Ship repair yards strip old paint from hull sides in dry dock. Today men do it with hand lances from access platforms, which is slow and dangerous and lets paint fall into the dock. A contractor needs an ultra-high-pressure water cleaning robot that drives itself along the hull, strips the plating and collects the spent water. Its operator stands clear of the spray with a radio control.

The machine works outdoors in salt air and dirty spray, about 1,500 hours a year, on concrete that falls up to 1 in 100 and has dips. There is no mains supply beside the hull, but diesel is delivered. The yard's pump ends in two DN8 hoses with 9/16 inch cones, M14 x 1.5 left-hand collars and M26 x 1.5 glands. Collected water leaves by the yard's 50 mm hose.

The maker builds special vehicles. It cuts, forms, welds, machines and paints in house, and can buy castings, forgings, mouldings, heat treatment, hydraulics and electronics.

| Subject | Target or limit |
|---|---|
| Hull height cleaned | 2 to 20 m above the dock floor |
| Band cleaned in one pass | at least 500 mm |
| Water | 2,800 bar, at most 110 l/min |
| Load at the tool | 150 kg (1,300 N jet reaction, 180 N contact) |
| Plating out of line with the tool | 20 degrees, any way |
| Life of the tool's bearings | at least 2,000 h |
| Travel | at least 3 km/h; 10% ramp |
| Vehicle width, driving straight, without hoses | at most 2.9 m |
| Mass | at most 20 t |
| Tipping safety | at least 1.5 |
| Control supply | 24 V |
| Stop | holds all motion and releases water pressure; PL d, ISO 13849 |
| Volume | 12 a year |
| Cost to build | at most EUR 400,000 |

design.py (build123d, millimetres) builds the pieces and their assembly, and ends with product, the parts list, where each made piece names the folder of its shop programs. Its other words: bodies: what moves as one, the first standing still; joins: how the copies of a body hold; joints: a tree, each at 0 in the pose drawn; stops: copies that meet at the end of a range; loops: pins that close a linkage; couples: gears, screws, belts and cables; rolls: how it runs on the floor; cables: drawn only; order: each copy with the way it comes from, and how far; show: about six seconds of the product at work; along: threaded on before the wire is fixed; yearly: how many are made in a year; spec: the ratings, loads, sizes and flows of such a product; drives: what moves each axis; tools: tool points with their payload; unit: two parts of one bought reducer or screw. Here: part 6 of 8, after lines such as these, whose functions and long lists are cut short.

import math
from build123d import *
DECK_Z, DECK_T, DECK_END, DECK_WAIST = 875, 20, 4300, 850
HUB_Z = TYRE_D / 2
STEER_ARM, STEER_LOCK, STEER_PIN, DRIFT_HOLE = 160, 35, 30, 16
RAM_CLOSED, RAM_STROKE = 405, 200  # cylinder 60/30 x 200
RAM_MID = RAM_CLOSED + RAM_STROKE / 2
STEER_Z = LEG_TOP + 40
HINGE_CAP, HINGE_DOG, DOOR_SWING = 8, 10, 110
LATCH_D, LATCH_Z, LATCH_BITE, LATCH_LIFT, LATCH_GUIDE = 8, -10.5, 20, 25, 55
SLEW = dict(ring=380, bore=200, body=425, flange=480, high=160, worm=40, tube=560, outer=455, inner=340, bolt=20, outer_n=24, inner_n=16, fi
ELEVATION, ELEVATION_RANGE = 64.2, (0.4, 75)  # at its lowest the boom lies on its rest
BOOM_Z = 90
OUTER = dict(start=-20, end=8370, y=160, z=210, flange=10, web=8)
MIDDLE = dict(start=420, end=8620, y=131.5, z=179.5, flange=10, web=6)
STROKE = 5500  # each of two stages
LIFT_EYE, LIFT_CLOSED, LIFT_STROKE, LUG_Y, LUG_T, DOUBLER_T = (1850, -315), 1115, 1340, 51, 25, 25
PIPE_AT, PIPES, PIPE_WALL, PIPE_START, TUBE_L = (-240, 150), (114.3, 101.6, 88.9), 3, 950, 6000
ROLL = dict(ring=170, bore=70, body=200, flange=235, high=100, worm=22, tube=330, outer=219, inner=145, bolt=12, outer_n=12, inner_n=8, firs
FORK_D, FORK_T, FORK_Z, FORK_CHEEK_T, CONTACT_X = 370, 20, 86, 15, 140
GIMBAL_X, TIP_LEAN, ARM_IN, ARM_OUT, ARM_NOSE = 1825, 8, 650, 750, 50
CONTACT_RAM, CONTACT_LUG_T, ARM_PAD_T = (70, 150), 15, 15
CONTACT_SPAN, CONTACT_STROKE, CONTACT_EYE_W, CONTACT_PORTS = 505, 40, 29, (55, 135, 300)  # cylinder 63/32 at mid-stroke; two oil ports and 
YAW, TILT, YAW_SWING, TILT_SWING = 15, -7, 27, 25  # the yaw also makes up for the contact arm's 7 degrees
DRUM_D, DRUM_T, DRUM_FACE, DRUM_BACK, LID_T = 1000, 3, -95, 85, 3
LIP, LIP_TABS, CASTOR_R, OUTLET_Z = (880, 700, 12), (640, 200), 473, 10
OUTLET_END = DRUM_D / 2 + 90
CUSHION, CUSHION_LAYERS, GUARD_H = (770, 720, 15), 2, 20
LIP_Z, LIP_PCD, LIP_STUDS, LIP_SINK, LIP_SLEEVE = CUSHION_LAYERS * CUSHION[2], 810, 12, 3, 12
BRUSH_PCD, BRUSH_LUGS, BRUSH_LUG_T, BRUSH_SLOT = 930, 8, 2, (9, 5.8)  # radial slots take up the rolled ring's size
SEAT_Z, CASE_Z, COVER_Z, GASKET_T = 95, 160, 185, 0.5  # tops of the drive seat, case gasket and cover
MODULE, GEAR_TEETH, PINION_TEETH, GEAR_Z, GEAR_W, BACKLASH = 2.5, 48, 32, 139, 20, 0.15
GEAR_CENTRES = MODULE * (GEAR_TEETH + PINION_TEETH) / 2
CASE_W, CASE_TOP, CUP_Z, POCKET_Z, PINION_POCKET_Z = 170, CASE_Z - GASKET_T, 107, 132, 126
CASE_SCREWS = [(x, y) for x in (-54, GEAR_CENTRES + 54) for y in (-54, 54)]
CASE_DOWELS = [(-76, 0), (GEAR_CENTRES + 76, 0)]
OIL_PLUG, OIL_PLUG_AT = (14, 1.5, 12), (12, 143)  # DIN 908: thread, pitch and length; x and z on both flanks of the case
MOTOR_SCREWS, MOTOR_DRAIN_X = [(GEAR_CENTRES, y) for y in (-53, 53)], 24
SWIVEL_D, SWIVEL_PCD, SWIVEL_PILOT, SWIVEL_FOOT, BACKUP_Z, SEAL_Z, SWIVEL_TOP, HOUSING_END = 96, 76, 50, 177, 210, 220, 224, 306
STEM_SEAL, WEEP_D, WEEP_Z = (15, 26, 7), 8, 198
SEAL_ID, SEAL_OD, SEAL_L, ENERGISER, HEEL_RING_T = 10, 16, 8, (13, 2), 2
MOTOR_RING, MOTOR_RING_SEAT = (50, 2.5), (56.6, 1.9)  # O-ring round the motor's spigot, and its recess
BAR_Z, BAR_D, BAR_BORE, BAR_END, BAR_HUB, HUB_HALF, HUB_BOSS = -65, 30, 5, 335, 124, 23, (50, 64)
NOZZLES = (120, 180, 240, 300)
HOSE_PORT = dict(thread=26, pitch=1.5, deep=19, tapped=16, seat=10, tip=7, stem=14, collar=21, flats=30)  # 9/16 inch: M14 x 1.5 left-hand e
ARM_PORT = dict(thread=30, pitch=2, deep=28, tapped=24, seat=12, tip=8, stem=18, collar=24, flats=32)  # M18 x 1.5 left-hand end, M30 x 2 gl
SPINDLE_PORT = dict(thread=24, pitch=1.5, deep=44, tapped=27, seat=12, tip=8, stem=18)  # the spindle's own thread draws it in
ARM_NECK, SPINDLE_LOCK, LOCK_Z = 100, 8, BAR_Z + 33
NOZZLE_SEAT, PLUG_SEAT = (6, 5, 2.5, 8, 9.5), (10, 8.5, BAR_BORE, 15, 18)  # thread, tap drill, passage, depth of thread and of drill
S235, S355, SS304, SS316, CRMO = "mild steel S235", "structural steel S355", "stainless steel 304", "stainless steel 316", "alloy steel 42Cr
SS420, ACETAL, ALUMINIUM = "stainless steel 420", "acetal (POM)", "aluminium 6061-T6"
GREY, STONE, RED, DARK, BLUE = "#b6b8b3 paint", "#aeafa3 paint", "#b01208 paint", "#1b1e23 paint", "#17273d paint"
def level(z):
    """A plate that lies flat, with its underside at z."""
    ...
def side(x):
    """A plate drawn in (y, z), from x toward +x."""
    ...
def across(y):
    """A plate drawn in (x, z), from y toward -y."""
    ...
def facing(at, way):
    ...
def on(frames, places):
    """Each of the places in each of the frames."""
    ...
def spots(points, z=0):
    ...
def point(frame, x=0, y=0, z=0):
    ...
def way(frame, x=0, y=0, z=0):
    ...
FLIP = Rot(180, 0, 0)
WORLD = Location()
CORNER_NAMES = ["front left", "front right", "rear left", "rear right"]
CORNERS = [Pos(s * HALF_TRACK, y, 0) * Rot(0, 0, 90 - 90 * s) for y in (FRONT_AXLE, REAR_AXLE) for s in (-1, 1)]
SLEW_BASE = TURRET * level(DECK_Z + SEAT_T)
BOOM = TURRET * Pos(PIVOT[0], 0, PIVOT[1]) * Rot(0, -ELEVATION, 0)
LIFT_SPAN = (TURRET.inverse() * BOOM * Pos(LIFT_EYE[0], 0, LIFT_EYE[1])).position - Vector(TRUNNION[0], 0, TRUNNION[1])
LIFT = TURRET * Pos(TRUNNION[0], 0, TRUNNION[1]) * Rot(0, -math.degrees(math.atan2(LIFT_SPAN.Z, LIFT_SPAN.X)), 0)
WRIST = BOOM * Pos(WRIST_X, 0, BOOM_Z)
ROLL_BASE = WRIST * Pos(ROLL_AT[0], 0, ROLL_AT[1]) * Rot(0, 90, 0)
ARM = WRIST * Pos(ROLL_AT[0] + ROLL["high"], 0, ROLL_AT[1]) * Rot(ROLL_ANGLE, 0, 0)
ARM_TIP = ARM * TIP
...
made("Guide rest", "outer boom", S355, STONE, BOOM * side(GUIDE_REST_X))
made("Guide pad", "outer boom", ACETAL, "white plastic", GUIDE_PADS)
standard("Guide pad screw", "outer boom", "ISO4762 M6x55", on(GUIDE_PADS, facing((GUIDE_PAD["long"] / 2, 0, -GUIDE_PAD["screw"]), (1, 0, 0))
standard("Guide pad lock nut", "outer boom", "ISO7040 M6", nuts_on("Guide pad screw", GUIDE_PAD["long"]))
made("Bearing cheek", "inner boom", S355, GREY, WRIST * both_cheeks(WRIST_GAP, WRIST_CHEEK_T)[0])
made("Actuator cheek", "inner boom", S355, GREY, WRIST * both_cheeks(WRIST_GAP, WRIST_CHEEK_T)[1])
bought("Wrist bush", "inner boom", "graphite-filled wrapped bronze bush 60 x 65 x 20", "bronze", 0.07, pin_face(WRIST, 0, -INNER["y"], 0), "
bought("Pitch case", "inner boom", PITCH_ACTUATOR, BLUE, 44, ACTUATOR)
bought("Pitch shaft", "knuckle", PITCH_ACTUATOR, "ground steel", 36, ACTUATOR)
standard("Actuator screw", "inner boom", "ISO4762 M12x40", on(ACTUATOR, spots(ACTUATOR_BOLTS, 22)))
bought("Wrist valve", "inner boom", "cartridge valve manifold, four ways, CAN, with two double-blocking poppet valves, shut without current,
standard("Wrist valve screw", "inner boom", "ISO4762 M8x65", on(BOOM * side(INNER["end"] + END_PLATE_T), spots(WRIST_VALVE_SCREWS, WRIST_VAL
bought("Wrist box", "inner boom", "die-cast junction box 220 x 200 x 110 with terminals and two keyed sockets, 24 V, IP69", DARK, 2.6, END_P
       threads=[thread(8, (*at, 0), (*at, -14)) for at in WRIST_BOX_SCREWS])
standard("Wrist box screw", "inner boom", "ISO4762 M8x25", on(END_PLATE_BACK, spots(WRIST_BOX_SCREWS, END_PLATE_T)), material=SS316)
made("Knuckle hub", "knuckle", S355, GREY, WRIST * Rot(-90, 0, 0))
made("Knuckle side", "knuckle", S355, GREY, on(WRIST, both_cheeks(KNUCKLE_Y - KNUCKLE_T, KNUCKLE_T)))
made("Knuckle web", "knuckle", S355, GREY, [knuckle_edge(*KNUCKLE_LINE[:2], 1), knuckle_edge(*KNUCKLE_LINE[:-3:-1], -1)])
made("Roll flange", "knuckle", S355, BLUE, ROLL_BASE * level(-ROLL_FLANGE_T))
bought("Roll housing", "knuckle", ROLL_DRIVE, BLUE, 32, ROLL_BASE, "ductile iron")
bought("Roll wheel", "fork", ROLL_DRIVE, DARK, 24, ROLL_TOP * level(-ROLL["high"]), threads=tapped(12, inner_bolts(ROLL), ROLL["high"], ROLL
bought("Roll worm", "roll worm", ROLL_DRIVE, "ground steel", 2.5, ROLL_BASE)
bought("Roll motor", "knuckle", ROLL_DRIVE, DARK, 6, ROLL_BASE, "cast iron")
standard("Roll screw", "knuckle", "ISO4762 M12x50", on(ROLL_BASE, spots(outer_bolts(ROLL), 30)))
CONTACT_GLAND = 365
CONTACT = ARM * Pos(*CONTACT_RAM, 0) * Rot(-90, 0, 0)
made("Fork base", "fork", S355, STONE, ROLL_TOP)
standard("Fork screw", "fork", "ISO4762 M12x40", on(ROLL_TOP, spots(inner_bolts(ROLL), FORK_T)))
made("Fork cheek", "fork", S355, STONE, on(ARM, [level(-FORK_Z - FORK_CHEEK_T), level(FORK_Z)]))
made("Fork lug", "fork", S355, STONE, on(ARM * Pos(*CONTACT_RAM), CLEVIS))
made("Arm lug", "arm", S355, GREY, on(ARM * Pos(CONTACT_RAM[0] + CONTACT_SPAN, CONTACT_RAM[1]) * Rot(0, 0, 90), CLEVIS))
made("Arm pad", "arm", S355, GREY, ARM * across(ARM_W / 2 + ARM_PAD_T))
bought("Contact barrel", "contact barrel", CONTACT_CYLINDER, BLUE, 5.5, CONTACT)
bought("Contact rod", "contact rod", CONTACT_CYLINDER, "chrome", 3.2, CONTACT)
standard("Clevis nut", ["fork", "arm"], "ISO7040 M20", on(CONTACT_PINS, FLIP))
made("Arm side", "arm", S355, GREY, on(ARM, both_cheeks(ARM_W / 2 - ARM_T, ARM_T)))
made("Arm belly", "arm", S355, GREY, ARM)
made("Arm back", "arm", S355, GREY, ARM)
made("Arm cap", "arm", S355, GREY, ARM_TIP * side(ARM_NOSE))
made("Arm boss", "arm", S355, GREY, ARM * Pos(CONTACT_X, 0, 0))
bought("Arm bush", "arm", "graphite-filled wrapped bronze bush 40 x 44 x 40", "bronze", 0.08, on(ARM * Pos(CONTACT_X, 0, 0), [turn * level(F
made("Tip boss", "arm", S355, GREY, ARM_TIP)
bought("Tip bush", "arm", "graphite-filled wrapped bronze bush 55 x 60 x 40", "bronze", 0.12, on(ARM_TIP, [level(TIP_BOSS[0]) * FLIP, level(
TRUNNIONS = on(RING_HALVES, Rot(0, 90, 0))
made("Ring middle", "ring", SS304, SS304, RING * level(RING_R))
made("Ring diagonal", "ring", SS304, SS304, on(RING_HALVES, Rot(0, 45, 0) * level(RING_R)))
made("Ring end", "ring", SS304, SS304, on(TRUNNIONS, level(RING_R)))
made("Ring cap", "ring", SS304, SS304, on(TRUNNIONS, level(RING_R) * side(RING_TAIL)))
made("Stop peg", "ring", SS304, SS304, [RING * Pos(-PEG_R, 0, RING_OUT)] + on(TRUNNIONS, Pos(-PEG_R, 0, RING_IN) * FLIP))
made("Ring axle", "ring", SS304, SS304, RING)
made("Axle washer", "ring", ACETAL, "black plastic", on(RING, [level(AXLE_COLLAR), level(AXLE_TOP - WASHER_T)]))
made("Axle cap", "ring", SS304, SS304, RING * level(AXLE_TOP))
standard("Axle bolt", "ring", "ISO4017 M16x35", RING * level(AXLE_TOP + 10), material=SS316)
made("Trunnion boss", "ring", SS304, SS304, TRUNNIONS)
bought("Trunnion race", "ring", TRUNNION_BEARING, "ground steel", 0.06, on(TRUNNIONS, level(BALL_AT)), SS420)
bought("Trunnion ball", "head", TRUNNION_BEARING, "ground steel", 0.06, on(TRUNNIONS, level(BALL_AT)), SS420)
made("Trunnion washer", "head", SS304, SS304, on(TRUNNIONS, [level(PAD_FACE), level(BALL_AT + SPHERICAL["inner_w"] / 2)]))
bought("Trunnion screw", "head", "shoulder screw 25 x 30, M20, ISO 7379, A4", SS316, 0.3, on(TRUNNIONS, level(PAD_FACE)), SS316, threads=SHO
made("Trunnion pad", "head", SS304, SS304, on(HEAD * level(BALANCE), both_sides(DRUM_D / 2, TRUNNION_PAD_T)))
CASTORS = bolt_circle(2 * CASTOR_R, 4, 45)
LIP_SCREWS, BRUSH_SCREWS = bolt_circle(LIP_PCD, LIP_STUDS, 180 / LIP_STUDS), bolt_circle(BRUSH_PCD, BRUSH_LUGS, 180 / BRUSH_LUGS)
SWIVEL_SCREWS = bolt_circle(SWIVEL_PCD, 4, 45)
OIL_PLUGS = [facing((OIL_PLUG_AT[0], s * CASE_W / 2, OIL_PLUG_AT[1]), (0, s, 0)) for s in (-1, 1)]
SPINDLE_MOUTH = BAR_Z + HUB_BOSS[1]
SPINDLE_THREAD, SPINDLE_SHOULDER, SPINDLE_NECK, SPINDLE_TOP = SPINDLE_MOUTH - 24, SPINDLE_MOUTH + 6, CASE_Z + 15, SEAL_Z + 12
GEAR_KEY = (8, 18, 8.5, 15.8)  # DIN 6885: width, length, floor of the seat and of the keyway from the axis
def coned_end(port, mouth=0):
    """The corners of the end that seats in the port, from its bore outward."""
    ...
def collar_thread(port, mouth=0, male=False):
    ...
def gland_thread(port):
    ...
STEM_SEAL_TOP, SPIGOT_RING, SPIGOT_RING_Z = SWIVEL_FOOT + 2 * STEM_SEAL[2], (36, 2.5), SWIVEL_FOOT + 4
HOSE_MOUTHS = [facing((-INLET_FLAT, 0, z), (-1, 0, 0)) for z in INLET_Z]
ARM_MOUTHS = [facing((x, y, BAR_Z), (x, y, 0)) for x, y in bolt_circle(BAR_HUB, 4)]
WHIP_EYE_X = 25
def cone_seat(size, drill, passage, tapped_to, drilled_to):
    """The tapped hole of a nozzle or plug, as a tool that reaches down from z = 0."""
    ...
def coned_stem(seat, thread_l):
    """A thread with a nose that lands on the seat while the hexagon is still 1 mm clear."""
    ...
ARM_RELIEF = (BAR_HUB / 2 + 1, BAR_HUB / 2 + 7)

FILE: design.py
def make_spray_arm():
    """Gun-drilled bar along z. It is turned until its nozzles, on +x, face the hull, and then its gland is tightened."""
    neck, (near, far), plug_seat, nozzle_seat = ARM_PORT["stem"], ARM_RELIEF, cone_seat(*PLUG_SEAT), cone_seat(*NOZZLE_SEAT)
    with BuildPart() as arm:
        turned(*coned_end(ARM_PORT, BAR_HUB / 2), (neck, near), (neck - 2.2, near), (neck - 2.2, far), (neck, far), (neck, ARM_NECK), (BAR_D, ARM_NECK + 6), (BAR_D, BAR_END - 1),
               (BAR_D - 2, BAR_END), (BAR_BORE, BAR_END))
        add(level(BAR_END) * plug_seat, mode=Mode.SUBTRACT)
        for z in NOZZLES:
            add(facing((BAR_D / 2, 0, z), (1, 0, 0)) * nozzle_seat, mode=Mode.SUBTRACT)
            bore(NOZZLE_SEAT[2], (0, 0, z), (BAR_D / 2, 0, z))
    return arm.part


def make_nozzle():
    with BuildPart() as nozzle:
        hexagon(10, 1, 10)
        coned_stem(NOZZLE_SEAT, 6)
        bore(NOZZLE_SEAT[2], (0, 0, -BAR_D / 2), (0, 0, 8))
        bore(0.5, (0, 0, 8), (0, 0, 10))
    return nozzle.part


def make_bar_plug():
    with BuildPart() as plug:
        hexagon(14, 1, 8)
        coned_stem(PLUG_SEAT, 12)
    return plug.part


FACE = HEAD * level(DRUM_FACE) * FLIP
PINION = HEAD * Pos(GEAR_CENTRES, 0, GEAR_Z) * Rot(0, 0, 180 / PINION_TEETH)
SPRAY_ARMS = [HEAD * level(BAR_Z) * Rot(0, 0, turn) * Rot(0, 90, 0) for turn in range(0, 360, 90)]
SPIN_MOTOR = "hydraulic gear motor 8 cm3, 23 Nm at 210 bar, 3,750 rpm, case drain port G 1/4, 10 bar shaft seal, with speed pickup"
made("Shroud drum", "head", SS304, SS304, HEAD)
made("Shroud lid", "head", SS304, SS304, HEAD * level(DRUM_BACK - LID_T))
made("Lid rib", "head", SS304, SS304, [HEAD * level(DRUM_BACK - LID_T) * Rot(0, 0, turn) * across(2) for turn in range(45, 360, 90)])
made("Shroud face", "head", SS304, SS304, HEAD * level(DRUM_FACE))
made("Splash guard", "head", SS304, SS304, FACE)
made("Suction outlet", "head", SS304, SS304, HEAD * facing((0, OUTLET_END, OUTLET_Z), (0, 1, 0)))
made("Lip cushion", "head", "foam", "#d6cdb9 rubber", [FACE * level(k * CUSHION[2]) for k in range(CUSHION_LAYERS)])
made("Sealing lip", "head", "rubber NR", "#d6cdb9 rubber", FACE * level(LIP_Z))
bought("Lip sleeve", "head", "flanged spacer sleeve 8.4 x 12 x 33, stainless", SS316, 0.02, on(FACE, spots(LIP_SCREWS)), SS316)
standard("Lip screw", "head", "ISO10642 M8x55", on(FACE, spots(LIP_SCREWS, LIP_Z + LIP[2] - LIP_SINK)), material=SS316)
bought("Lip nut", "head", "flanged lock nut M8, DIN 6926, A4", SS316, 0.008, nuts_on("Lip sleeve", LID_T), SS316, threads=[thread(8, (0, 0, 0), (0, 0, 9.2))])
bought("Brush ring", "head", "strip brush ring 890 x 42, nylon bristles in a stainless back with eight lugs", "#3a3c42 plastic", 1, FACE, "PA6")
standard("Brush screw", "head", "ISO7380 M5x8", on(FACE, spots(BRUSH_SCREWS, BRUSH_LUG_T)), material=SS316)
bought("Ball castor", "head", "sealed stainless ball transfer unit 30, M8 stud", "white plastic", 0.21, on(FACE, spots(CASTORS)), SS304, threads=[thread(8, (0, 0, 0), (0, 0, -25), male=True)])
standard("Castor nut", "head", "ISO7040 M8", nuts_on("Ball castor", LID_T), material=SS316)
made("Drive seat", "head", SS304, SS304, HEAD * level(DRUM_BACK))
made("Gear case", "head", ALUMINIUM, "aluminium", HEAD)
made("Case gasket", "head", "card", "card", HEAD * level(CASE_TOP))
PLUG_THREAD = [thread(OIL_PLUG[0], (0, 0, 0), (0, 0, -OIL_PLUG[2]), OIL_PLUG[1], True)]
bought("Oil plug", "head", "magnetic drain plug M14 x 1.5 with sealing ring, stainless", SS316, 0.02, HEAD * OIL_PLUGS[0], SS316, threads=PLUG_THREAD)
bought("Vent plug", "head", "filler plug M14 x 1.5 with sealing ring and 0.3 bar relief valve, stainless", SS316, 0.04, HEAD * OIL_PLUGS[1], SS316, threads=PLUG_THREAD)
made("Gear cover", "head", ALUMINIUM, "aluminium", HEAD)
standard("Case dowel", "head", "ISO2338 6x16", on(HEAD, spots(CASE_DOWELS, CASE_Z - 8)))
standard("Case screw", "head", "ISO4762 M8x100", on(HEAD, spots(CASE_SCREWS, COVER_Z)), material=SS316)
made("Spindle", "spray bar", SS420, "ground steel", HEAD, threads=[thread(24, (0, 0, SPINDLE_THREAD), (0, 0, SPINDLE_SHOULDER - 4), 1.5, True)])
bought("Gear key", "spray bar", "parallel key DIN 6885 A 8 x 7 x 18", "steel", 0.007, HEAD * side(GEAR_KEY[2]) * Pos(0, GEAR_Z + 11))
made("Spindle gear", "spray bar", CRMO, "steel", HEAD * level(GEAR_Z))
made("Motor pinion", "pinion", CRMO, "steel", PINION)
bought("Pinion washer", "pinion", "large washer 6.4 x 24 x 2", "zinc steel", 0.006, PINION)
standard("Pinion bolt", "pinion", "ISO4017 M6x16", PINION * level(-2) * FLIP)
bought("Spin motor", "head", SPIN_MOTOR, DARK, 3, HEAD * Pos(GEAR_CENTRES, 0, COVER_Z), "aluminium")
bought("Spin shaft", "pinion", SPIN_MOTOR, "ground steel", 0.27, PINION, threads=[thread(6, (0, 0, 0.2), (0, 0, 18))])
standard("Motor screw", "head", "ISO4762 M10x30", on(HEAD, spots(MOTOR_SCREWS, COVER_Z + 12)), material=SS316)
standard("Motor ring", "head", "ORING 50x2.5", HEAD * Pos(GEAR_CENTRES, 0, COVER_Z - MOTOR_RING_SEAT[1] / 2))
bought("Thrust outer ring", "head", "taper roller bearing 31309, 45 x 100 x 27.25", "ground steel", 0.33, HEAD * level(CUP_Z))
bought("Thrust inner ring", "spray bar", "taper roller bearing 31309, 45 x 100 x 27.25", "ground steel", 0.62, HEAD * level(CUP_Z))
standard("Top bearing outer", "head", "BEARING 6205", HEAD * level(CASE_Z))
standard("Top bearing inner", "spray bar", "BEARING 6205", HEAD * level(CASE_Z))
bought("Bearing shim", "head", "shim ring 42 x 52 x 1, steel, DIN 988", "steel", 0.006, HEAD * level(CASE_Z + 15))
bought("Shaft seal", "head", "rotary shaft seal 25 x 40 x 7, type AS, nbr", "black rubber", 0.0118, HEAD * level(SEAT_Z), "rubber NBR")
made("Swivel body", "head", SS316, SS316, HEAD)
standard("Spigot ring", "head", "ORING 36x2.5", HEAD * level(SPIGOT_RING_Z))
bought("Stem seal", "head", "rotary shaft seal 15 x 26 x 7, type A, nbr", "black rubber", 0.005, on(HEAD * level(SWIVEL_FOOT + STEM_SEAL[2]), [FLIP, WORLD]), "rubber NBR")
# A4-80, at 70 Nm with paste: 140 kN through the backup disc, against 60 kN of lift at 3,000 bar and 90 kN at the proof test
standard("Swivel screw", "head", "ISO4762 M12x140", on(HEAD, spots(SWIVEL_SCREWS, HOUSING_END)), material=SS316)
made("Backup disc", "head", "phosphor bronze", "bronze", HEAD)
bought("Heel ring", "head", "anti-extrusion ring 10 x 16 x 2 for a swivel seal, PEEK", "#b9a88a plastic", 0.0003, HEAD * level(SEAL_Z), "PEEK")
bought("Pressure seal", "head", "swivel seal cup 10 x 16 x 8, UHMW polyethylene, 3,000 bar", "white plastic", 0.0008, HEAD * level(SEAL_Z + HEEL_RING_T), "HDPE")
standard("Seal energiser", "head", "ORING 13x2", HEAD * level(SEAL_Z + HEEL_RING_T + SEAL_L - 1.5))
# Seal housing, hub and arms are of strain-hardened 316, as high-pressure fittings are, and are autofrettaged at their proof test
made("Seal housing", "head", SS316, SS316, HEAD, threads=port_threads(HOSE_PORT, HOSE_MOUTHS))
HOSE_ENDS = on(HEAD, HOSE_MOUTHS) + on(FOOT_COUPLINGS + COUPLINGS, UNION_MOUTHS) + on(stands("Dump valve"), DUMP_OUTLETS)
HOSE_END_BODIES = ["head"] + ["outer boom"] * 2 + ["inner boom"] * 2 + ["chassis"]
bought("Hose nipple", HOSE_END_BODIES, "swaged end of a DN8 hose, 3,000 bar: 60 degree cone, M14 x 1.5 left-hand", SS316, 0.42, HOSE_ENDS, SS316, threads=collar_thread(HOSE_PORT, male=True))
bought("Hose collar", HOSE_END_BODIES, "high-pressure collar M14 x 1.5 left-hand", SS316, 0.025, HOSE_ENDS, SS316, threads=collar_thread(HOSE_PORT))
bought("Hose gland", HOSE_END_BODIES, "high-pressure gland nut M26 x 1.5", SS316, 0.09, HOSE_ENDS, SS316, threads=gland_thread(HOSE_PORT))
bought("Whip eye", "head", "eye bolt M8, DIN 580, A4", SS316, 0.05, HEAD * Pos(WHIP_EYE_X, 0, HOUSING_END), SS316, threads=[thread(8, (0, 0, 0), (0, 0, -13), male=True)])
made("Bar hub", "spray bar", SS316, SS316, HEAD, threads=port_threads(SPINDLE_PORT, [level(SPINDLE_MOUTH)]) + port_threads(ARM_PORT, ARM_MOUTHS))
made("Spray arm", "spray bar", SS316, SS316, SPRAY_ARMS, threads=collar_thread(ARM_PORT, BAR_HUB / 2, male=True))
bought("Arm collar", "spray bar", "high-pressure collar M18 x 1.5 left-hand", SS316, 0.025, on(SPRAY_ARMS, level(BAR_HUB / 2)), SS316, threads=collar_thread(ARM_PORT))
bought("Arm gland", "spray bar", "high-pressure gland nut M30 x 2", SS316, 0.13, on(SPRAY_ARMS, level(BAR_HUB / 2)), SS316, threads=gland_thread(ARM_PORT))
# The hub is tightened by its hexagon to 180 Nm, with anti-seize paste: 37 to 48 kN on the cone, against 32 kN of water on the whole seat. The set screw locks it
standard("Hub set screw", "spray bar", "ISO4026 M8x16", HEAD * facing((SPINDLE_PORT["stem"] / 2 + 16, 0, LOCK_Z), (1, 0, 0)), material=SS316)
# Sixteen jets of 0.5 pass 94 l/min at 2,800 bar and clean a band 600 wide
bought("Nozzle", "spray bar", "sapphire nozzle 0.5 mm, M6, 3,000 bar", SS316, 0.007, on(SPRAY_ARMS, [facing((BAR_D / 2, 0, z), (1, 0, 0)) for z in NOZZLES]), SS316,
       threads=[thread(6, (0, 0, 1), (0, 0, -6), male=True)])
bought("Bar plug", "spray bar", "high-pressure plug M10, 3,000 bar", SS316, 0.016, on(SPRAY_ARMS, level(BAR_END)), SS316, threads=[thread(10, (0, 0, 1), (0, 0, -12), male=True)])


# ---------------------------------------------------------------- order of assembly, and the joins made at each step

JOINS = []
UP, DOWN, FRONT, BACK, LEFT, RIGHT = [0, 0, 1], [0, 0, -1], [0, -1, 0], [0, 1, 0], [-1, 0, 0], [1, 0, 0]
TIPWARD, FOOTWARD, ABOVE, BELOW = way(BOOM, 1), way(BOOM, -1), way(BOOM, z=1), way(BOOM, z=-1)
BEHIND_HEAD, BEFORE_HEAD = way(HEAD, z=1), way(HEAD, z=-1)

def pick(name, *numbers):
    """Copies of a piece: those numbered, or all."""
    return [f"{name}-{n}" for n in numbers or range(1, len(PLACES[name]) + 1)] if isinstance(name, str) else name


def share(name, k, parts):
    count = len(PLACES[name]) // parts
    return pick(name)[k * count:(k + 1) * count]


def place_of(copy):
    name, _, number = copy.rpartition("-")
    return PLACES[name][int(number) - 1]


def own(x=0, y=0, z=0):
    """A way in that is given in each copy's own frame."""
    return lambda copy: way(place_of(copy), x, y, z)


def sideways(copy):
    return LEFT if place_of(copy).position.X < 0 else RIGHT


def join(how, these, *others):
    """Joins each copy to its share of the others."""
    for those in map(pick, others):
        count = max(len(pick(these)), len(those))
        JOINS.extend([pick(these)[k * len(pick(these)) // count], those[k * len(those) // count], how] for k in range(count))


def fit(these, come_from, travel, how=None, *to):
    join(how, these, *to)
    return [{"put": [copy], "from": come_from(copy) if callable(come_from) else come_from, "travel": travel} for copy in pick(these)]


def weld(these, come_from, travel, *to):
    return fit(these, come_from, travel, "weld", *to)


def screw(these, travel):
    """Fasteners come in along their own axes; those in tapped holes go in with thread locker."""
    return fit(these, own(z=1), travel)


def reach(these, *moves):
    """A way in round corners, from the place outward."""
    return [{"put": [copy], "path": [list(move) for move in moves]} for copy in these]


def moved(frame, x=0, y=0, z=0):
    return [round(v, 6) for v in (frame * Pos(x, y, z)).position - frame.position]


def first(*copies):
    return [{"put": list(copies)}]


def unit(copies, come_from, travel):
    return [{"put": copies, "from": come_from, "travel": travel}]


def group(name, steps, come_from, travel):
    return [{"group": name, "steps": steps}, {"put": ["@" + name], "from": come_from, "travel": travel}]


def ballast(n, outward):
    upper, lower = pick("Counterweight", n, n + 2)
    return group(f"ballast {n}", first(lower) + weld([upper], UP, 50, [lower]), outward, 700)


def chassis_steps():
    return (first("Belly plate-1") + weld("Bulkhead", UP, 500, "Belly plate")
            + weld("Front girder", UP, 500, "Belly plate", ["Bulkhead-1"], ["Bulkhead-2"]) + weld("Rear girder", UP, 500, "Belly plate", ["Bulkhead-3"], ["Bulkhead-4"])
            + weld("Apron rib", FRONT, 100, ["Bulkhead-1"])
            + weld("Chassis web", sideways, 100, "Belly plate", *[[copy] for copy in pick("Bulkhead")])
            + weld("Apron", FRONT, 100, "Chassis web", "Apron rib")
            + weld("Steering lug", UP, 150, pick("Chassis web", 1, 2, 1, 2), ["Apron rib-1", "Front girder-2", *pick("Rear girder")])
            + weld(share("Steering boss", 0, 2), UP, 120, "Steering lug") + weld("Tail floor", BACK, 1100, "Chassis web")
            + weld("Deck", UP, 100, "Chassis web", "Apron", "Front girder", "Rear girder") + weld("Kingpin housing", UP, 150, "Deck") + weld("Slew seat", UP, 100, "Deck")
            + weld("Beam web", UP, 250, "Deck", "Kingpin housing") + weld("Beam cap", UP, 120, "Beam web", "Kingpin housing")
            + weld("Hood frame", UP, 300, "Deck") + weld("Switch post", UP, 100, "Deck")
            + weld("Hood tie", own(z=1), 100, ["Hood frame-1"], ["Hood frame-2"]) + weld("Cable clamp", own(z=1), 50, "Hood frame")
            + weld("Rest rib", FRONT, 100, "Apron") + weld("Rest shelf", FRONT, 250, "Apron", "Rest rib")
            + ballast(1, LEFT) + ballast(2, RIGHT) + screw("Counterweight bolt", 80)
            + weld("Ballast box end", own(y=-1), 550, "Chassis web") + weld("Ballast box", DOWN, 550, "Ballast box end", "Deck"))


def housing_steps():
    wings = ["Left wing-1", "Right wing-1"]
    return (weld(wings, FRONT, 1300, "Hood frame", "Deck") + weld("Wing back", BACK, 100, wings) + weld("Wing side", sideways, 100, wings, "Wing back")
            + weld("Cabinet wall", UP, 400, "Deck") + weld("Cabinet shell", UP, 1700, "Cabinet wall") + weld("Cabinet back", sideways, 450, "Cabinet wall", "Cabinet shell")
            + weld("Cabinet shelf", sideways, 450, "Cabinet wall") + weld("Cabinet side", sideways, 100, "Cabinet shell", "Cabinet back")
            + weld(["Left bay roof-1", "Right bay roof-1"], UP, 700, "Wing back", "Cabinet shell") + weld("Hook rail", DOWN, 300, "Left bay roof")
            + weld("Tail front", BACK, 800, "Tail floor") + weld("Tail return", UP, 1700, "Tail front", ["Cabinet wall-1"])
            + weld("Tail back", BACK, 100, "Tail floor") + weld(["Left tail side-1", "Right tail side-1"], sideways, 100, "Tail back", "Cabinet side")
            + weld("Tail roof", UP, 300, "Tail back", "Tail front", "Left tail side", "Right tail side")
            + weld("Lashing staple", UP, 50, ["Deck-1", "Left bay roof-1"]) + weld("Bay chock", UP, 80, "Deck") + weld("Dump pipe", UP, 200, "Tail floor")
            + weld("Hose anchor", DOWN, 50, "Tail floor"))


def corner_steps(k):
    n, outboard = k + 1, way(CORNERS[k], 1)
    one = lambda name: pick(name, n)
    leg = (first(*one("Wheel leg")) + weld(one("Kingpin"), UP, 80, one("Wheel leg")) + weld(pick("Steering boss", 4 + n), UP, 60, one("Wheel leg"))
           + fit(one("Kingpin seal"), UP, 320) + fit(one("Lower cone"), UP, 320, "press", one("Kingpin"))
           + unit(one("Hub motor") + one("Hub drum"), outboard, 600) + screw(share("Hub bolt", k, 4), 130))
    join("press", one("Kingpin seal"), one("Kingpin housing"))
    raised = group(f"{CORNER_NAMES[k]} leg", leg, DOWN, 400)
    raised[-1]["aside"] = {f"Ram rod-{n}": moved(CORNERS[k], 10 - RAM_STROKE / 2)}  # the rod is drawn in meanwhile
    return (fit(one("Lower cup") + one("Kingpin cup"), own(z=1), 80, "press", one("Kingpin housing"))
            + unit(one("Ram barrel") + one("Ram rod"), outboard, 800) + raised
            + fit(one("Kingpin cone"), UP, 90, "press", one("Kingpin")) + screw(one("Kingpin nut"), 60) + fit(one("Sensor magnet"), UP, 30, "glue", one("Kingpin"))
            + fit(one("Kingpin cap"), UP, 40) + screw(share("Cap screw", k, 4), 40) + fit(one("Angle sensor"), UP, 30) + screw(share("Sensor screw", k, 7), 30)
            + [step for name in ("Steering pin", "Pin retainer", "Retainer screw") for step in screw(pick(name, n, 4 + n), 230)]
            + unit(one("Wheel") + one("Tyre"), outboard, 450) + screw(share("Wheel bolt", k, 4), 160))


def equipment_steps():
    steps = []
    for k, (s, sides) in enumerate(((-1, pick("Tank side", 1, 2)), (1, ["Outlet side-1", "Tank side-3"]))):
        one = lambda name: pick(name, k + 1)
        tank = (first(*one("Tank floor")) + weld(one("Tank shell"), UP, 100, one("Tank floor")) + weld(one("Tank front"), FRONT, 100, one("Tank floor"), one("Tank shell"))
                + weld(sides, UP, 900, one("Tank floor"), one("Tank shell"), one("Tank front")) + weld(one("Tank filler"), UP, 800, one("Tank shell"))
                + weld(one("Tank cover"), FRONT, 50, one("Tank front")) + weld(one("Tank drain"), BACK, 50, one("Tank shell"))
                + (weld(pick("Tank outlet") + pick("Leak port"), LEFT, 250, "Outlet side") if k else []))
        bolts = share("Foot bolt", 5 + k, len(ON_DECK))[::s]
        steps += ([{"group": f"tank {k + 1}", "steps": tank}] + reach([f"@tank {k + 1}"], (0, 0, 65), (s * 700, 0, 0))
                  + reach(bolts[:2], (0, 0, 120), (-s * 200, 0, 0), (0, 0, 1300)) + reach(bolts[2:], (0, 0, 120), (s * 200, 0, 0)))
    separator = (first("Separator shell-1") + weld("Separator floor", DOWN, 50, "Separator shell") + weld("Drain stub", DOWN, 50, "Separator floor")
                 + weld("Separator flange", UP, 50, "Separator shell"))
    basket = first("Basket wall-1") + weld("Basket floor", DOWN, 120, "Basket wall") + weld("Basket bar", UP, 60, "Basket wall")
    join("rests", "Basket wall", "Separator floor")
    lid = (first("Separator lid-1") + weld("Separator elbow", UP, 50, "Separator lid") + weld(["Swirl elbow-1", "Demister-1"], DOWN, 50, "Separator lid")
           + screw("Level switch", 500) + screw(pick("Panel nut")[-1:], 500))
    return (steps + reach(["Engine-1"], (0, 0, 170), (0, -300, 0), (0, 0, 430), (0, -200, 0), (0, 0, 800)) + reach(["Foot bolt-3"], (0, 0, 50), (150, 0, 0), (0, 0, 1300))
            + fit("Oil pump", BACK, 100) + screw("Pump bolt", 50) + group("cooler", first("Cooler-1") + fit("Air baffle", FRONT, 30) + screw("Baffle screw", 30), UP, 1200)
            + [step for name in ("Valve block", "Auxiliary pump", "Pressure filter", "Return filter", "Air cleaner") for step in fit(name, UP, 1300)]
            + reach(["Battery pack-1"], (0, 0, 20), (600, 0, 0)) + fit("Battery fuse", UP, 40, "clamp", "Battery pack")
            + reach(["Dump valve-1"], (0, -20, 0), (0, 0, 20), (800, 0, 0), (0, 500, 0)) + reach(pick("Floor bolt", 10, 12), (0, 0, 160), (800, 0, 0), (0, 500, 0))
            + by_way(hose_ends(11, 12), (0, 0, 300), (200, 35, 0), (0, 0, 1300)) + fit("Blower", UP, 20) + fit("Drain pump", UP, 20)
            + screw(pick("Foot bolt", 1, 2, *range(4, 21), *range(29, 37)), 40) + reach(pick("Foot bolt")[36:], (0, 0, 200), (-900, 0, 0)) + screw(pick("Floor bolt", *range(1, 10), 11), 40)
            + [step for name in CONTROLS for step in fit(name, LEFT, 500)] + screw("Control screw", 20) + screw("Control nut", 15)
            + screw("Board standoff", 20) + screw("Standoff nut", 15) + fit("Relay board", LEFT, 500) + screw("Board screw", 20)
            + [step for n in (1, 2) for step in unit(pick("Work lamp", n) + pick("Work lamp lens", n), FRONT, 50)]
            + [step for name in ("Marker lamp", "Stub aerial", "Beacon", "Whip aerial", "Stop button", "Push button") for step in screw(name, 70)]
            + screw(pick("Stud nut", 5, 6, 7), 30) + reach(pick("Stud nut", 1, 3), (0, 90, 0), (-500, 0, 0)) + reach(pick("Stud nut", 2, 4), (0, 90, 0), (500, 0, 0))
            + screw(pick("Panel nut")[:2], 55) + [step for nut in pick("Panel nut")[2:-1] for step in reach([nut], (0, -95, 0), (400 * sideways(nut)[0], 0, 0))]
            + screw("Hose hook", 10) + group("separator", separator, UP, 1200) + group("chip basket", basket, UP, 1100)
            + fit("Separator gasket", UP, 30) + group("separator lid", lid, UP, 550) + screw("Separator bolt", 30)
            + [step for name, wall in (("Shelf", "Cabinet shelf"), ("Back", "Cabinet back"), ("Hose", "Tail front"), ("Roof", "Tail roof"))
               for step in fit(f"{name} grommet", own(z=1), 20, "snap", wall)])


def tail_pads(k):
    return fit(share("Pad shim", 2 + k, 4), own(z=1), 20) + fit(share("Tail pad", k, 2), own(z=1), 40) + screw(share("Tail pad screw", k, 2), 30)


def mouth_pads(copies):
    """Each slides in at the mouth; those at the sides get there from below or from above."""
    steps = []
    for ring in (copies[:8], copies[8:]):
        steps += fit(ring[:4], TIPWARD, 230) + reach(ring[4:6], moved(BOOM, 230), moved(BOOM, z=-200)) + reach(ring[6:], moved(BOOM, 230), moved(BOOM, z=200))
    return steps


def rope_ends(stud, nut, numbers, travel):
    steps = []
    for n in numbers:
        steps += group(f"{stud.lower()} {n}", first(f"{stud}-{n}") + fit(pick(nut, 3 * n), own(z=-1), 120), own(z=1)(f"{stud}-{n}"), 100) + screw(pick(nut, 3 * n - 2, 3 * n - 1), travel)
    return steps


def boom_steps():
    cylinder = (first("Telescope barrel-1", "Telescope rod-1")
                + [{"group": "push sheave", "steps": first("Push sheave-1") + fit("Push bush", RIGHT, 60, "press", "Push sheave")}]
                + reach(["@push sheave"], moved(BOOM, -37), moved(BOOM, z=260)) + pin_steps("Sheave pin-1", 3, 120))
    inner = (first("Inner flange-1") + weld("Inner web", ABOVE, 100, ["Inner flange-1"])
             + weld(["Inner flange-2"], ABOVE, 50, "Inner web")
             + weld("Inner end plate", TIPWARD, 50, "Inner flange", "Inner web") + weld(["Bearing cheek-1", "Actuator cheek-1"], TIPWARD, 50, "Inner end plate")
             + fit("Inner cushion", TIPWARD, 30) + group("inner pipe", first("Inner pipe-1") + fit(["Inner pipe collar-1"], TIPWARD, 150, "clamp", "Inner pipe"), FOOTWARD, 200)
             + fit(["Inner pipe collar-2"], TIPWARD, 120, "clamp", "Inner pipe") + weld("Tow link", FOOTWARD, 50, "Inner end plate") + weld("Tow tube", FOOTWARD, 100, "Tow link")
             + weld("Return lug", FOOTWARD, 50, ["Inner flange-2"], ["Inner web-2"]) + weld(share("Boom stop", 1, 2), own(z=1), 30, "Inner web")
             + rope_ends("Return stud", "Return nut", [1], 60) + group("telescope cylinder", cylinder, FOOTWARD, 6100) + fit("Rope lug", LEFT, 220) + screw("Rope lug bolt", 40)
             + rope_ends("Rope stud", "Rope nut", (3, 4), 70) + tail_pads(1))
    middle = (first("Middle flange-1") + weld("Middle web", ABOVE, 100, ["Middle flange-1"]) + weld(["Middle flange-2"], ABOVE, 50, "Middle web")
              + weld(["Sheave lug-1", "Sheave cheek-1"], FOOTWARD, 250, ["Middle flange-2"]) + weld("Middle collar", TIPWARD, 50, "Middle flange", "Middle web")
              + weld(share("Boom stop", 0, 2), own(z=1), 30, "Middle web")
              + fit("Middle cushion", TIPWARD, 30) + group("middle pipe", first("Middle pipe-1") + weld("Gland flange", TIPWARD, 30, "Middle pipe"), TIPWARD, TUBE_L)
              + fit("Middle pipe collar", FOOTWARD, TUBE_L, "clamp", "Middle pipe") + weld("Chain guide", FOOTWARD, 100, "Middle collar")
              + fit("Middle gland", TIPWARD, 60) + fit("Middle wiper", TIPWARD, 20, "press", "Middle gland") + screw(share("Gland sleeve", 1, 2), 20) + screw(share("Gland screw", 1, 2), 30)
              + group("inner boom", inner, TIPWARD, 8500) + screw("Block bolt", 50)
              + group("return sheave", first("Return sheave-1") + fit("Small bush", RIGHT, 40, "press", "Return sheave"), way(BOOM, -1, 0, 1), 200)
              + screw("Return sheave screw", 90) + fit("Keeper spacer", FOOTWARD, 50) + screw("Rope keeper", 80) + tail_pads(0))
    pads = [{"group": f"mouth pad {k + 1}", "steps": first(pad) + fit(pick("Pad insert", 2 * k + 1, 2 * k + 2), own(z=-1), 30, "press", [pad])} for k, pad in enumerate(pick("Mouth pad"))]
    return (first("Outer belly-1") + weld("Outer web", ABOVE, 100, "Outer belly") + weld("Foot boss", RIGHT, 400, "Outer web") + weld("Anchor boss", own(z=1), 150, "Outer web")
            + weld("Outer back", ABOVE, 50, "Outer web") + weld("Rope anchor", FOOTWARD, 400, "Outer back", "Outer web")
            + weld("Outer collar", TIPWARD, 50, "Outer belly", "Outer back", "Outer web")
            + weld("Lift doubler", BELOW, 50, "Outer belly") + weld("Lift lug", BELOW, 50, "Lift doubler") + weld("Lift rib", BELOW, 300, "Lift doubler")
            + weld("Pipe bracket", LEFT, 50, ["Outer web-1"])
            + weld(["Outer pipe-2"], TIPWARD, 3800, "Outer collar", pick("Pipe bracket", 4, 5)) + weld(["Outer pipe-1"], FOOTWARD, 3600, ["Outer pipe-2"], pick("Pipe bracket", 1, 2, 3))
            + weld(["Hose duct-2"], FOOTWARD, 6800, pick("Pipe bracket", 3, 4, 5)) + weld(["Hose duct-1"], FOOTWARD, 3400, ["Hose duct-2"], pick("Pipe bracket", 1, 2))
            + weld("Trough bracket", RIGHT, 50, ["Outer web-2"])
            + weld("Lower trough", ABOVE, 150, pick("Trough bracket", 1, 2)) + weld("Upper trough", ABOVE, 150, "Lower trough", pick("Trough bracket", 4, 5))
            + weld("Guide rest", ABOVE, 450, ["Outer web-2"]) + weld(["Hose guard-1", "Rest shoe-1"], BELOW, 50, "Outer belly")
            + weld("Pipe flange", FOOTWARD, 50, ["Outer pipe-1"]) + weld("Hose tail", FOOTWARD, 50, "Pipe flange")
            + fit("Foot bush", own(z=1), 100, "press", "Foot boss") + fit("Outer gland", TIPWARD, 60) + fit("Outer wiper", TIPWARD, 20, "press", "Outer gland")
            + screw(share("Gland sleeve", 0, 2), 20) + screw(share("Gland screw", 0, 2), 30)
            + reach(pick("Guide pad"), moved(BOOM, z=30), moved(BOOM, 60)) + screw("Guide pad screw", 60) + screw("Guide pad lock nut", 20)
            + rope_ends("Rope stud", "Rope nut", (1, 2), 400)
            + group("middle boom", middle, TIPWARD, 8400) + group("rope block", first("Rope block-1") + fit("Rope button", BELOW, 30), TIPWARD, 360) + screw("Rope block bolt", 40)
            + pads + mouth_pads(["@" + pad["group"] for pad in pads]) + mouth_pads(share("Pad shim", 0, 2))
            + screw("Mouth pad bolt", 30) + screw("Short pad bolt", 30) + fit("Outer pad keeper", own(y=1), 120) + fit("Middle pad keeper", own(y=1), 120) + screw("Pad keeper bolt", 30)
            + fit("Anchor pin", RIGHT, 360) + screw("Anchor set screw", 350)
            + fit("Chain end", FOOTWARD, 400) + screw("Tow screw", 40) + fit("Hose chain", FOOTWARD, 7300) + screw("Chain screw", 80) + screw("Chain nut", 20)
            + weld("Union shelf", LEFT, 150, ["Outer web-1"]) + weld("Coupling clamp", own(z=1), 50, ["Union shelf-1", "Inner end plate-1"])
            + fit("Hose coupling", own(z=1), 80, "clamp", "Coupling clamp") + by_way(hose_ends(4, 6), moved(BOOM, 25), moved(BOOM, y=-200)) + hose_ends(3, 5, 7, 8, 9, 10)
            + fit(pick("Inclinometer", 1, 2), ABOVE, 30) + screw(pick("Sensor screw", 9, 10, 11, 12), 30) + fit("Draw wire sensor", ABOVE, 30) + screw("Draw wire screw", 130) + screw("Wire eye", 30))


def pin_steps(pin, k, travel):
    return fit([pin], own(z=1), travel) + fit(pick("Keeper", k + 1), own(-1), 30) + screw(share("Keeper bolt", k, len(KEPT_PINS)), 30)


def turret_steps():
    turret = (first("Turret base-1") + weld("Turret wall", UP, 100, "Turret base") + weld("Turret cheek", sideways, 300, "Turret base", ["Turret wall-1"], ["Turret wall-2"])
              + weld("Sector vane", BACK, 150, "Turret base"))
    housing = lambda n, outward: group(f"lift housing {n}", first(f"Lift housing-{n}") + fit(pick("Lift bush", n), outward, 60, "press", pick("Lift housing", n)), outward, 80)
    return (fit("Sector switch", UP, 60) + screw("Switch screw", 60) + unit(["Slew housing-1", "Slew wheel-1", "Slew worm-1", "Slew motor-1"], UP, 1700) + screw("Slew bolt", 200)
            + group("turret", turret, UP, 1500) + screw("Turret bolt", 100)
            + unit(["Lift barrel-1", "Lift rod-1"], way(LIFT_BEARINGS[0], 1), 300) + housing(1, LEFT) + housing(2, RIGHT) + screw("Lift housing bolt", 60)
            + group("boom", boom_steps(), UP, 800) + pin_steps("Foot pin-1", 0, 430) + pin_steps("Lift pin-1", 1, 200))


def coned_joints(end, gland, collar, numbers):
    """The gland is slipped on, the collar screwed on after it, and the gland draws both into the port."""
    steps = []
    for n in numbers:
        outward = own(z=1)(f"{gland}-{n}")
        steps += group(f"{end.lower()} {n}", first(f"{end}-{n}") + fit(pick(gland, n), own(z=-1), 60) + fit(pick(collar, n), own(z=-1), 40), outward, 60)
    return steps


def hose_ends(*numbers):
    return coned_joints("Hose nipple", "Hose gland", "Hose collar", numbers)


def by_way(steps, *moves):
    """The same steps, with a way in round corners."""
    return [reach(step["put"], *moves)[0] if "put" in step else step for step in steps]


def head_steps():
    shroud = (first("Shroud drum-1") + weld("Shroud lid", BEHIND_HEAD, 40, "Shroud drum") + weld("Suction outlet", own(z=1), 60, "Shroud drum")
              + weld("Lid rib", BEFORE_HEAD, 200, "Shroud lid")
              + weld("Shroud face", BEFORE_HEAD, 40, "Shroud drum") + weld("Splash guard", BEFORE_HEAD, 40, "Shroud face")
              + weld("Drive seat", BEHIND_HEAD, 40, "Shroud lid") + weld("Trunnion pad", BEHIND_HEAD, 200, "Shroud drum"))
    spindle = (first("Spindle-1") + fit("Thrust inner ring", BEFORE_HEAD, 200, "press", "Spindle") + fit("Gear key", own(z=1), 20) + fit("Spindle gear", BEHIND_HEAD, 100)
               + unit(["Top bearing outer-1", "Top bearing inner-1"], BEHIND_HEAD, 80))
    join("press", "Top bearing inner", "Spindle")
    cover = (first("Gear cover-1") + fit("Motor ring", BEHIND_HEAD, 10) + unit(["Spin motor-1", "Spin shaft-1"], BEHIND_HEAD, 70) + screw("Motor screw", 140)
             + fit("Motor pinion", BEFORE_HEAD, 40) + fit("Pinion washer", BEFORE_HEAD, 20) + screw("Pinion bolt", 30))
    bar = first("Bar hub-1") + coned_joints("Spray arm", "Arm gland", "Arm collar", (1, 2, 3, 4)) + screw("Bar plug", 25) + screw("Nozzle", 20)
    body = first("Swivel body-1") + fit(pick("Stem seal", 2, 1), BEFORE_HEAD, 30, "press", "Swivel body") + fit("Spigot ring", BEFORE_HEAD, 15)
    housing = first("Seal housing-1") + group("pressure seal", first("Pressure seal-1") + fit("Seal energiser", BEHIND_HEAD, 10), BEFORE_HEAD, 20) + fit("Heel ring", BEFORE_HEAD, 10)
    case = (first("Gear case-1") + fit("Shaft seal", BEFORE_HEAD, 20, "press", "Gear case") + fit("Thrust outer ring", BEHIND_HEAD, 60, "press", "Gear case")
            + fit("Case dowel", BEHIND_HEAD, 20, "press", "Gear case") + screw("Oil plug", 20) + screw("Vent plug", 20))
    return (shroud + group("gear case", case, BEHIND_HEAD, 50) + group("spindle", spindle, BEHIND_HEAD, 230) + fit("Bearing shim", BEHIND_HEAD, 60)
            + fit("Case gasket", BEHIND_HEAD, 100) + group("gear cover", cover, BEHIND_HEAD, 120) + screw("Case screw", 140)
            + group("swivel body", body, BEHIND_HEAD, 150) + fit("Backup disc", BEHIND_HEAD, 70) + group("seal housing", housing, BEHIND_HEAD, 120) + screw("Swivel screw", 160)
            + screw("Whip eye", 30) + hose_ends(1, 2)
            + group("spray bar", bar, BEFORE_HEAD, 120) + reach(["Hub set screw-1"], moved(HEAD, 30), moved(HEAD, y=100), moved(HEAD, z=-200))
            + fit("Lip cushion", BEFORE_HEAD, 40) + screw("Lip sleeve", 40) + fit("Sealing lip", BEFORE_HEAD, 40) + screw("Lip screw", 70)
            + fit("Brush ring", BEFORE_HEAD, 50) + screw("Brush screw", 60) + screw("Ball castor", 70)
            + [step for nut, (x, y) in zip(pick("Castor nut") + pick("Lip nut"), CASTORS + LIP_SCREWS)
               for step in reach([nut], moved(FACE, z=-30), moved(FACE, -x / 2, -y / 2), moved(FACE, z=120))])


def wrist_steps():
    crank = way(ARM_TIP, z=1)
    knuckle = (first("Knuckle hub-1") + weld("Knuckle side", sideways, 50, "Knuckle hub") + weld("Knuckle web", own(z=-1), 60, ["Knuckle side-1"], ["Knuckle side-2"])
               + weld("Roll flange", TIPWARD, 50, "Knuckle side"))
    fork = first("Fork base-1") + weld("Fork lug", TIPWARD, 50, "Fork base") + weld("Fork cheek", TIPWARD, 100, "Fork base")
    arm = (first("Arm side-1") + weld(["Arm belly-1", "Arm back-1"], way(ARM, y=1), 130, ["Arm side-1"]) + weld(["Arm side-2"], way(ARM, y=1), 50, "Arm belly", "Arm back")
           + weld(["Arm boss-1", "Tip boss-1"], own(z=1), 200, "Arm belly", "Arm back") + weld("Arm cap", TIPWARD, 40, "Arm side") + weld("Arm pad", way(ARM, y=1), 50, ["Arm side-2"])
           + weld("Arm lug", way(ARM, y=1), 50, "Arm pad")
           + fit("Arm bush", own(z=1), 60, "press", "Arm boss") + fit("Tip bush", own(z=1), 60, "press", "Tip boss"))
    ring = (first("Ring middle-1") + weld("Ring diagonal", own(1), 60, "Ring middle") + weld("Ring end", own(1), 60, "Ring diagonal") + weld("Ring cap", own(z=1), 30, "Ring end")
            + weld("Ring axle", crank, 100, "Ring middle") + weld("Trunnion boss", own(z=-1), 120, "Ring end") + weld("Stop peg", own(z=1), 30, ["Ring middle-1", "Ring end-1", "Ring end-2"])
            + [step for n in (1, 2) for step in unit(pick("Trunnion race", n) + pick("Trunnion ball", n), way(TRUNNIONS[n - 1], z=-1), 40)] + fit(["Axle washer-1"], crank, 140))
    join("press", "Trunnion race", "Trunnion boss")
    return (fit("Wrist box", RIGHT, 300) + screw("Wrist box screw", 40)
            + fit("Wrist valve", TIPWARD, 100) + screw("Wrist valve screw", 130) + fit("Wrist bush", LEFT, 40, "press", "Bearing cheek") + group("knuckle", knuckle, TIPWARD, 350)
            + unit(["Pitch case-1", "Pitch shaft-1"], RIGHT, 400) + screw("Actuator screw", 280)
            + unit(["Roll housing-1", "Roll wheel-1", "Roll worm-1", "Roll motor-1"], TIPWARD, 100) + screw("Roll screw", 130)
            + group("fork", fork, TIPWARD, 100) + screw("Fork screw", 280)
            + group("arm", arm, TIPWARD, 250) + pin_steps("Contact pin-1", 2, 230)
            + unit(["Contact barrel-1", "Contact rod-1"], way(ARM, y=1), 150) + screw("Ram screw", 180) + screw("Clevis nut", 90)
            + group("ring", ring, way(ARM_TIP, z=-1), 180) + fit(["Axle washer-2"], crank, 30) + fit("Axle cap", crank, 30) + screw("Axle bolt", 50)
            + group("head", head_steps(), way(ARM_TIP, z=-1), 700)
            + fit(pick("Trunnion washer", 1, 3), own(1), 100) + fit(pick("Trunnion washer", 2, 4), own(z=1), 100) + screw("Trunnion screw", 140)
            + fit(["Inclinometer-3"], own(z=1), 30) + screw(share("Sensor screw", 6, 7), 30))


def closing_steps():
    rest = (first("Rest foot-1") + weld("Rest post", UP, 50, "Rest foot") + weld("Rest gusset", own(1), 100, "Rest foot", "Rest post") + weld("Rest saddle", UP, 50, "Rest post")
            + fit("Rest pad", UP, 60, "glue", "Rest saddle"))
    steps = (fit("Louvre panel", FRONT, 300) + fit("Nose cover", [0, -0.7071, 0.7071], 300) + fit("Engine roof", UP, 300) + screw("Hood screw", 25)
             + fit("Silencer", UP, 100) + screw("Silencer screw", 20) + screw("Silencer nut", 15)
             + fit("Name plate", FRONT, 100) + fit("Long panel", sideways, 50) + fit("Short panel", sideways, 50)
             + screw("Panel screw", 20) + screw("Panel lock nut", 15) + group("boom rest", rest, FRONT, 300) + screw("Rest bolt", 50)
             + fit("Hose cuff", own(z=1), 80, "press", list(SUCTION_ENDS)) + fit("Hose clamp", own(z=1), 120, "clamp", "Hose cuff"))
    for k, name in enumerate(DOOR_NAMES):
        leaf = BODIES[name][:1]
        pins, sockets = share("Hinge pin", k, len(DOORS)), share("Hinge socket", k, len(DOORS))
        door = first(*leaf) + [step for hinge in zip(pins, sockets) for step in unit(list(hinge), sideways(hinge[0]), 50)]
        join("weld", sockets, leaf)
        join("weld", pins, pick("Wing side" if "hood" in name else "Cabinet side", k // 4 + 1))
        pair = k // 2 + 1
        if k % 2:
            door += fit(pick("Door lock", pair), sideways, 50, "snap", leaf) + fit(BODIES[f"{name} latch"], DOWN, 500) + weld(pick("Latch guide", pair), DOWN, 80, leaf)
        else:
            door += weld(pick("Door tab", pair), BACK, 50, leaf)
        steps += [{"group": name, "steps": door}] + reach(["@" + name], (0, 0, 37), (0, -3 * DOORS[k][3], 0), (100 * DOORS[k][1], 0, 0))
    return steps


ORDER = chassis_steps() + housing_steps() + [step for k in range(4) for step in corner_steps(k)] + equipment_steps() + turret_steps() + wrist_steps() + closing_steps()


# ---------------------------------------------------------------- axes and drives

def joint(name, kind, parent, child, frame, at, axis, travel=None, **more):
    return {"name": name, "type": kind, "on": parent, "moves": child, "at": point(frame, *at), "axis": way(frame, *axis), **({"range": travel} if travel else {}), **more}


def drive(name, fixed, moving, rated, peak, speed, brake=True):
    return {"joint": name, "by": [fixed, moving], "rated": rated, "peak": peak, "speed": speed, "brake": brake}


ORIGIN, X, Y, Z = (0, 0, 0), (1, 0, 0), (0, 1, 0), (0, 0, 1)
RAM_RANGE = [-RAM_STROKE / 2, RAM_STROKE / 2]
LIFT_OUT = LIFT_SPAN.length - LIFT_CLOSED
JOINTS = [
    joint("slew", "hinge", "chassis", "turret", SLEW_BASE, (0, 0, 80), Z, [-180, 180]),
    joint("slew worm", "hinge", "chassis", "slew worm", SLEW_BASE, (worm_at(SLEW)[0], 0, worm_at(SLEW)[1]), Y),
    joint("lift", "hinge", "turret", "outer boom", BOOM, ORIGIN, (0, -1, 0), [round(e - ELEVATION, 1) for e in ELEVATION_RANGE]),
    joint("lift trunnion", "hinge", "turret", "lift barrel", LIFT, ORIGIN, (0, -1, 0), [-62, 9]),
    joint("lift stroke", "slide", "lift barrel", "lift rod", LIFT, (LIFT_GLAND, 0, 0), X, [-LIFT_OUT, LIFT_STROKE - LIFT_OUT]),
    joint("telescope", "slide", "outer boom", "middle boom", BOOM, (OUTER["end"], 0, BOOM_Z), X, [0, STROKE]),
    joint("second stage", "slide", "middle boom", "inner boom", BOOM, (MIDDLE["end"], 0, BOOM_Z), X, [0, STROKE]),
    joint("push sheave", "hinge", "middle boom", "push sheave", SHEAVES[0], (0, 0, 15), Z),
    joint("return sheave", "hinge", "middle boom", "return sheave", SHEAVES[1], (0, 0, 15), Z),
    joint("wrist pitch", "hinge", "inner boom", "knuckle", WRIST, ORIGIN, (0, -1, 0), [-80, 80]),
    joint("wrist roll", "hinge", "knuckle", "fork", ROLL_BASE, (0, 0, 50), Z, [-180, 180]),
    joint("roll worm", "hinge", "knuckle", "roll worm", ROLL_BASE, (worm_at(ROLL)[0], 0, worm_at(ROLL)[1]), Y),
    joint("contact", "hinge", "fork", "arm", ARM, (CONTACT_X, 0, 0), Z, [-7, 7]),
    joint("contact swing", "hinge", "fork", "contact barrel", ARM, (*CONTACT_RAM, 0), Z, [-10, 10]),
    joint("contact stroke", "slide", "contact barrel", "contact rod", CONTACT, (CONTACT_GLAND, 0, 0), X, [-CONTACT_STROKE / 2, CONTACT_STROKE / 2]),
    joint("gimbal yaw", "hinge", "arm", "ring", RING, (0, 0, ARM_IN), Z, [-YAW_SWING - YAW, YAW_SWING - YAW], holds_by="load"),
    joint("gimbal tilt", "hinge", "ring", "head", RING, ORIGIN, X, [-TILT_SWING - TILT, TILT_SWING - TILT], holds_by="load"),  # the head floats: the hull aligns it
    joint("spray bar", "hinge", "head", "spray bar", HEAD, (0, 0, CASE_Z), Z),
    joint("pinion", "hinge", "head", "pinion", PINION, ORIGIN, Z),
]
LOOPS = [{"between": ["lift rod", "outer boom"], "at": point(BOOM, LIFT_EYE[0], 0, LIFT_EYE[1]), "axis": RIGHT},
         {"between": ["contact rod", "arm"], "at": point(CONTACT, CONTACT_SPAN), "axis": way(ARM, z=1)}]
# Ratings at 210 bar, peaks at 240. The steering's is that of the pulling cylinder at full lock; its push side is relieved at 180 bar.
# The telescope's push side is relieved at 100 bar, a factor of only 1.3 against the buckling of a solid rod and less for this hollow one, and its pull side at 70 bar: 16 kN in the return rope, which breaks at 41.
# Reducing valves hold the contact cylinder to 36 kN (40 at most); the controller trims them by the cylinder's load cell, less the arm's weight and the jets' thrust at the water's pressure.
# The brake of a cylinder or of the pitch actuator is its shut holding valve, that of the roll its self-locking worm,
#   and that of the contact arm the wrist valve's two poppet valves, which only a stop shuts
# The controller limits the moment about the slew axis, which it works out from the boom's angle and length and the wrist's pitch: 160 kNm within 40 degrees of straight ahead
#   (11.5 m with the wrist straight), and 108 kNm elsewhere (8 m). In every pose the carrier's weight then holds twice the tipping moment.
#   The higher limit needs both the slew encoder and the sector switch to say "front"; above the lower one, the slew stops at the sector's edge.
# It reads the boom's angle and length twice, and checks them against the lift cylinder's pressure; if any two disagree, the boom only retracts or rises.
# The lift cylinder must clear the roofs: under 15 degrees of elevation the slew is held within 10 degrees of straight ahead, and under 43 within 40.
# A hull's lowest strakes are worked over the front corner, with the carrier crabbing along them.
DRIVES = [
    drive("slew", "Slew motor-1", "Slew worm-1", 23000, 26000, 3),
    drive("lift", "Lift barrel-1", "Lift rod-1", 346000, 396000, 1.5),
    drive("telescope", "Telescope rod-1", "Telescope barrel-1", 94000, 95000, 125),
    drive("wrist pitch", "Pitch case-1", "Pitch shaft-1", 9300, 10600, 5),
    drive("wrist roll", "Roll motor-1", "Roll worm-1", 3150, 3600, 10),
    drive("contact", "Contact barrel-1", "Contact rod-1", 5300, 5900, 10),
    drive("spray bar", "Spin motor-1", "Spin shaft-1", 32, 36, 15000, brake=False),
]
for n, (corner, frame) in enumerate(zip(CORNER_NAMES, CORNERS), 1):
    JOINTS += [
        joint(f"{corner} steering", "hinge", "chassis", f"{corner} leg", frame, (0, 0, DECK_Z), Z, [-STEER_LOCK, STEER_LOCK]),
        joint(f"{corner} wheel", "hinge", f"{corner} leg", f"{corner} wheel", WORLD, point(frame, z=HUB_Z), X),
        joint(f"{corner} swing", "hinge", "chassis", f"{corner} barrel", frame, (-RAM_MID, STEER_ARM, STEER_Z), Z, [-5, 1]),
        joint(f"{corner} stroke", "slide", f"{corner} barrel", f"{corner} rod", RAMS[n - 1], (RAM_CLOSED, 0, 0), X, RAM_RANGE),
    ]
    LOOPS.append({"between": [f"{corner} rod", f"{corner} leg"], "at": point(frame, 0, STEER_ARM, STEER_Z), "axis": UP})
    DRIVES += [drive(f"{corner} steering", f"Ram barrel-{n}", f"Ram rod-{n}", 5400, 6100, 10), drive(f"{corner} wheel", f"Hub motor-{n}", f"Hub drum-{n}", 5250, 6000, 180)]
STOPS = [{"joint": name, "at": s * swing - posed, "between": pair} for s in (-1, 1)
         for name, swing, posed, pair in (("gimbal yaw", YAW_SWING, YAW, ["Stop peg-1", "Arm belly-1"]), ("gimbal tilt", TILT_SWING, TILT, ["Stop peg-3", "Trunnion pad-1"]))]
for k, (name, s, _, edge, _) in enumerate(DOORS):
    opened = {LATCH_NAMES[k // 2]: LATCH_LIFT, **({} if k % 2 else {DOOR_NAMES[k + 1]: 90})}
    halves = pick("Hinge socket", 2 * k + 1) + pick("Hinge pin", 2 * k + 1)
    JOINTS.append(joint(name, "hinge", "chassis", name, HINGES[2 * k], ORIGIN, (0, 0, s * edge), [0, DOOR_SWING], holds_by=halves, after=opened))
    STOPS.append({"joint": name, "at": DOOR_SWING, "between": halves})
for n, (name, door, frame) in enumerate(zip(LATCH_NAMES, DOOR_NAMES[1::2], LATCHES), 1):
    JOINTS.append(joint(name, "slide", door, name, frame, ORIGIN, Z, [0, LATCH_LIFT], holds_by="hand"))
    STOPS += [{"joint": name, "at": at, "between": [*BODIES[name], f"{end}-{n}"]} for at, end in ((0, "Latch guide"), (LATCH_LIFT, "Door lock"))]
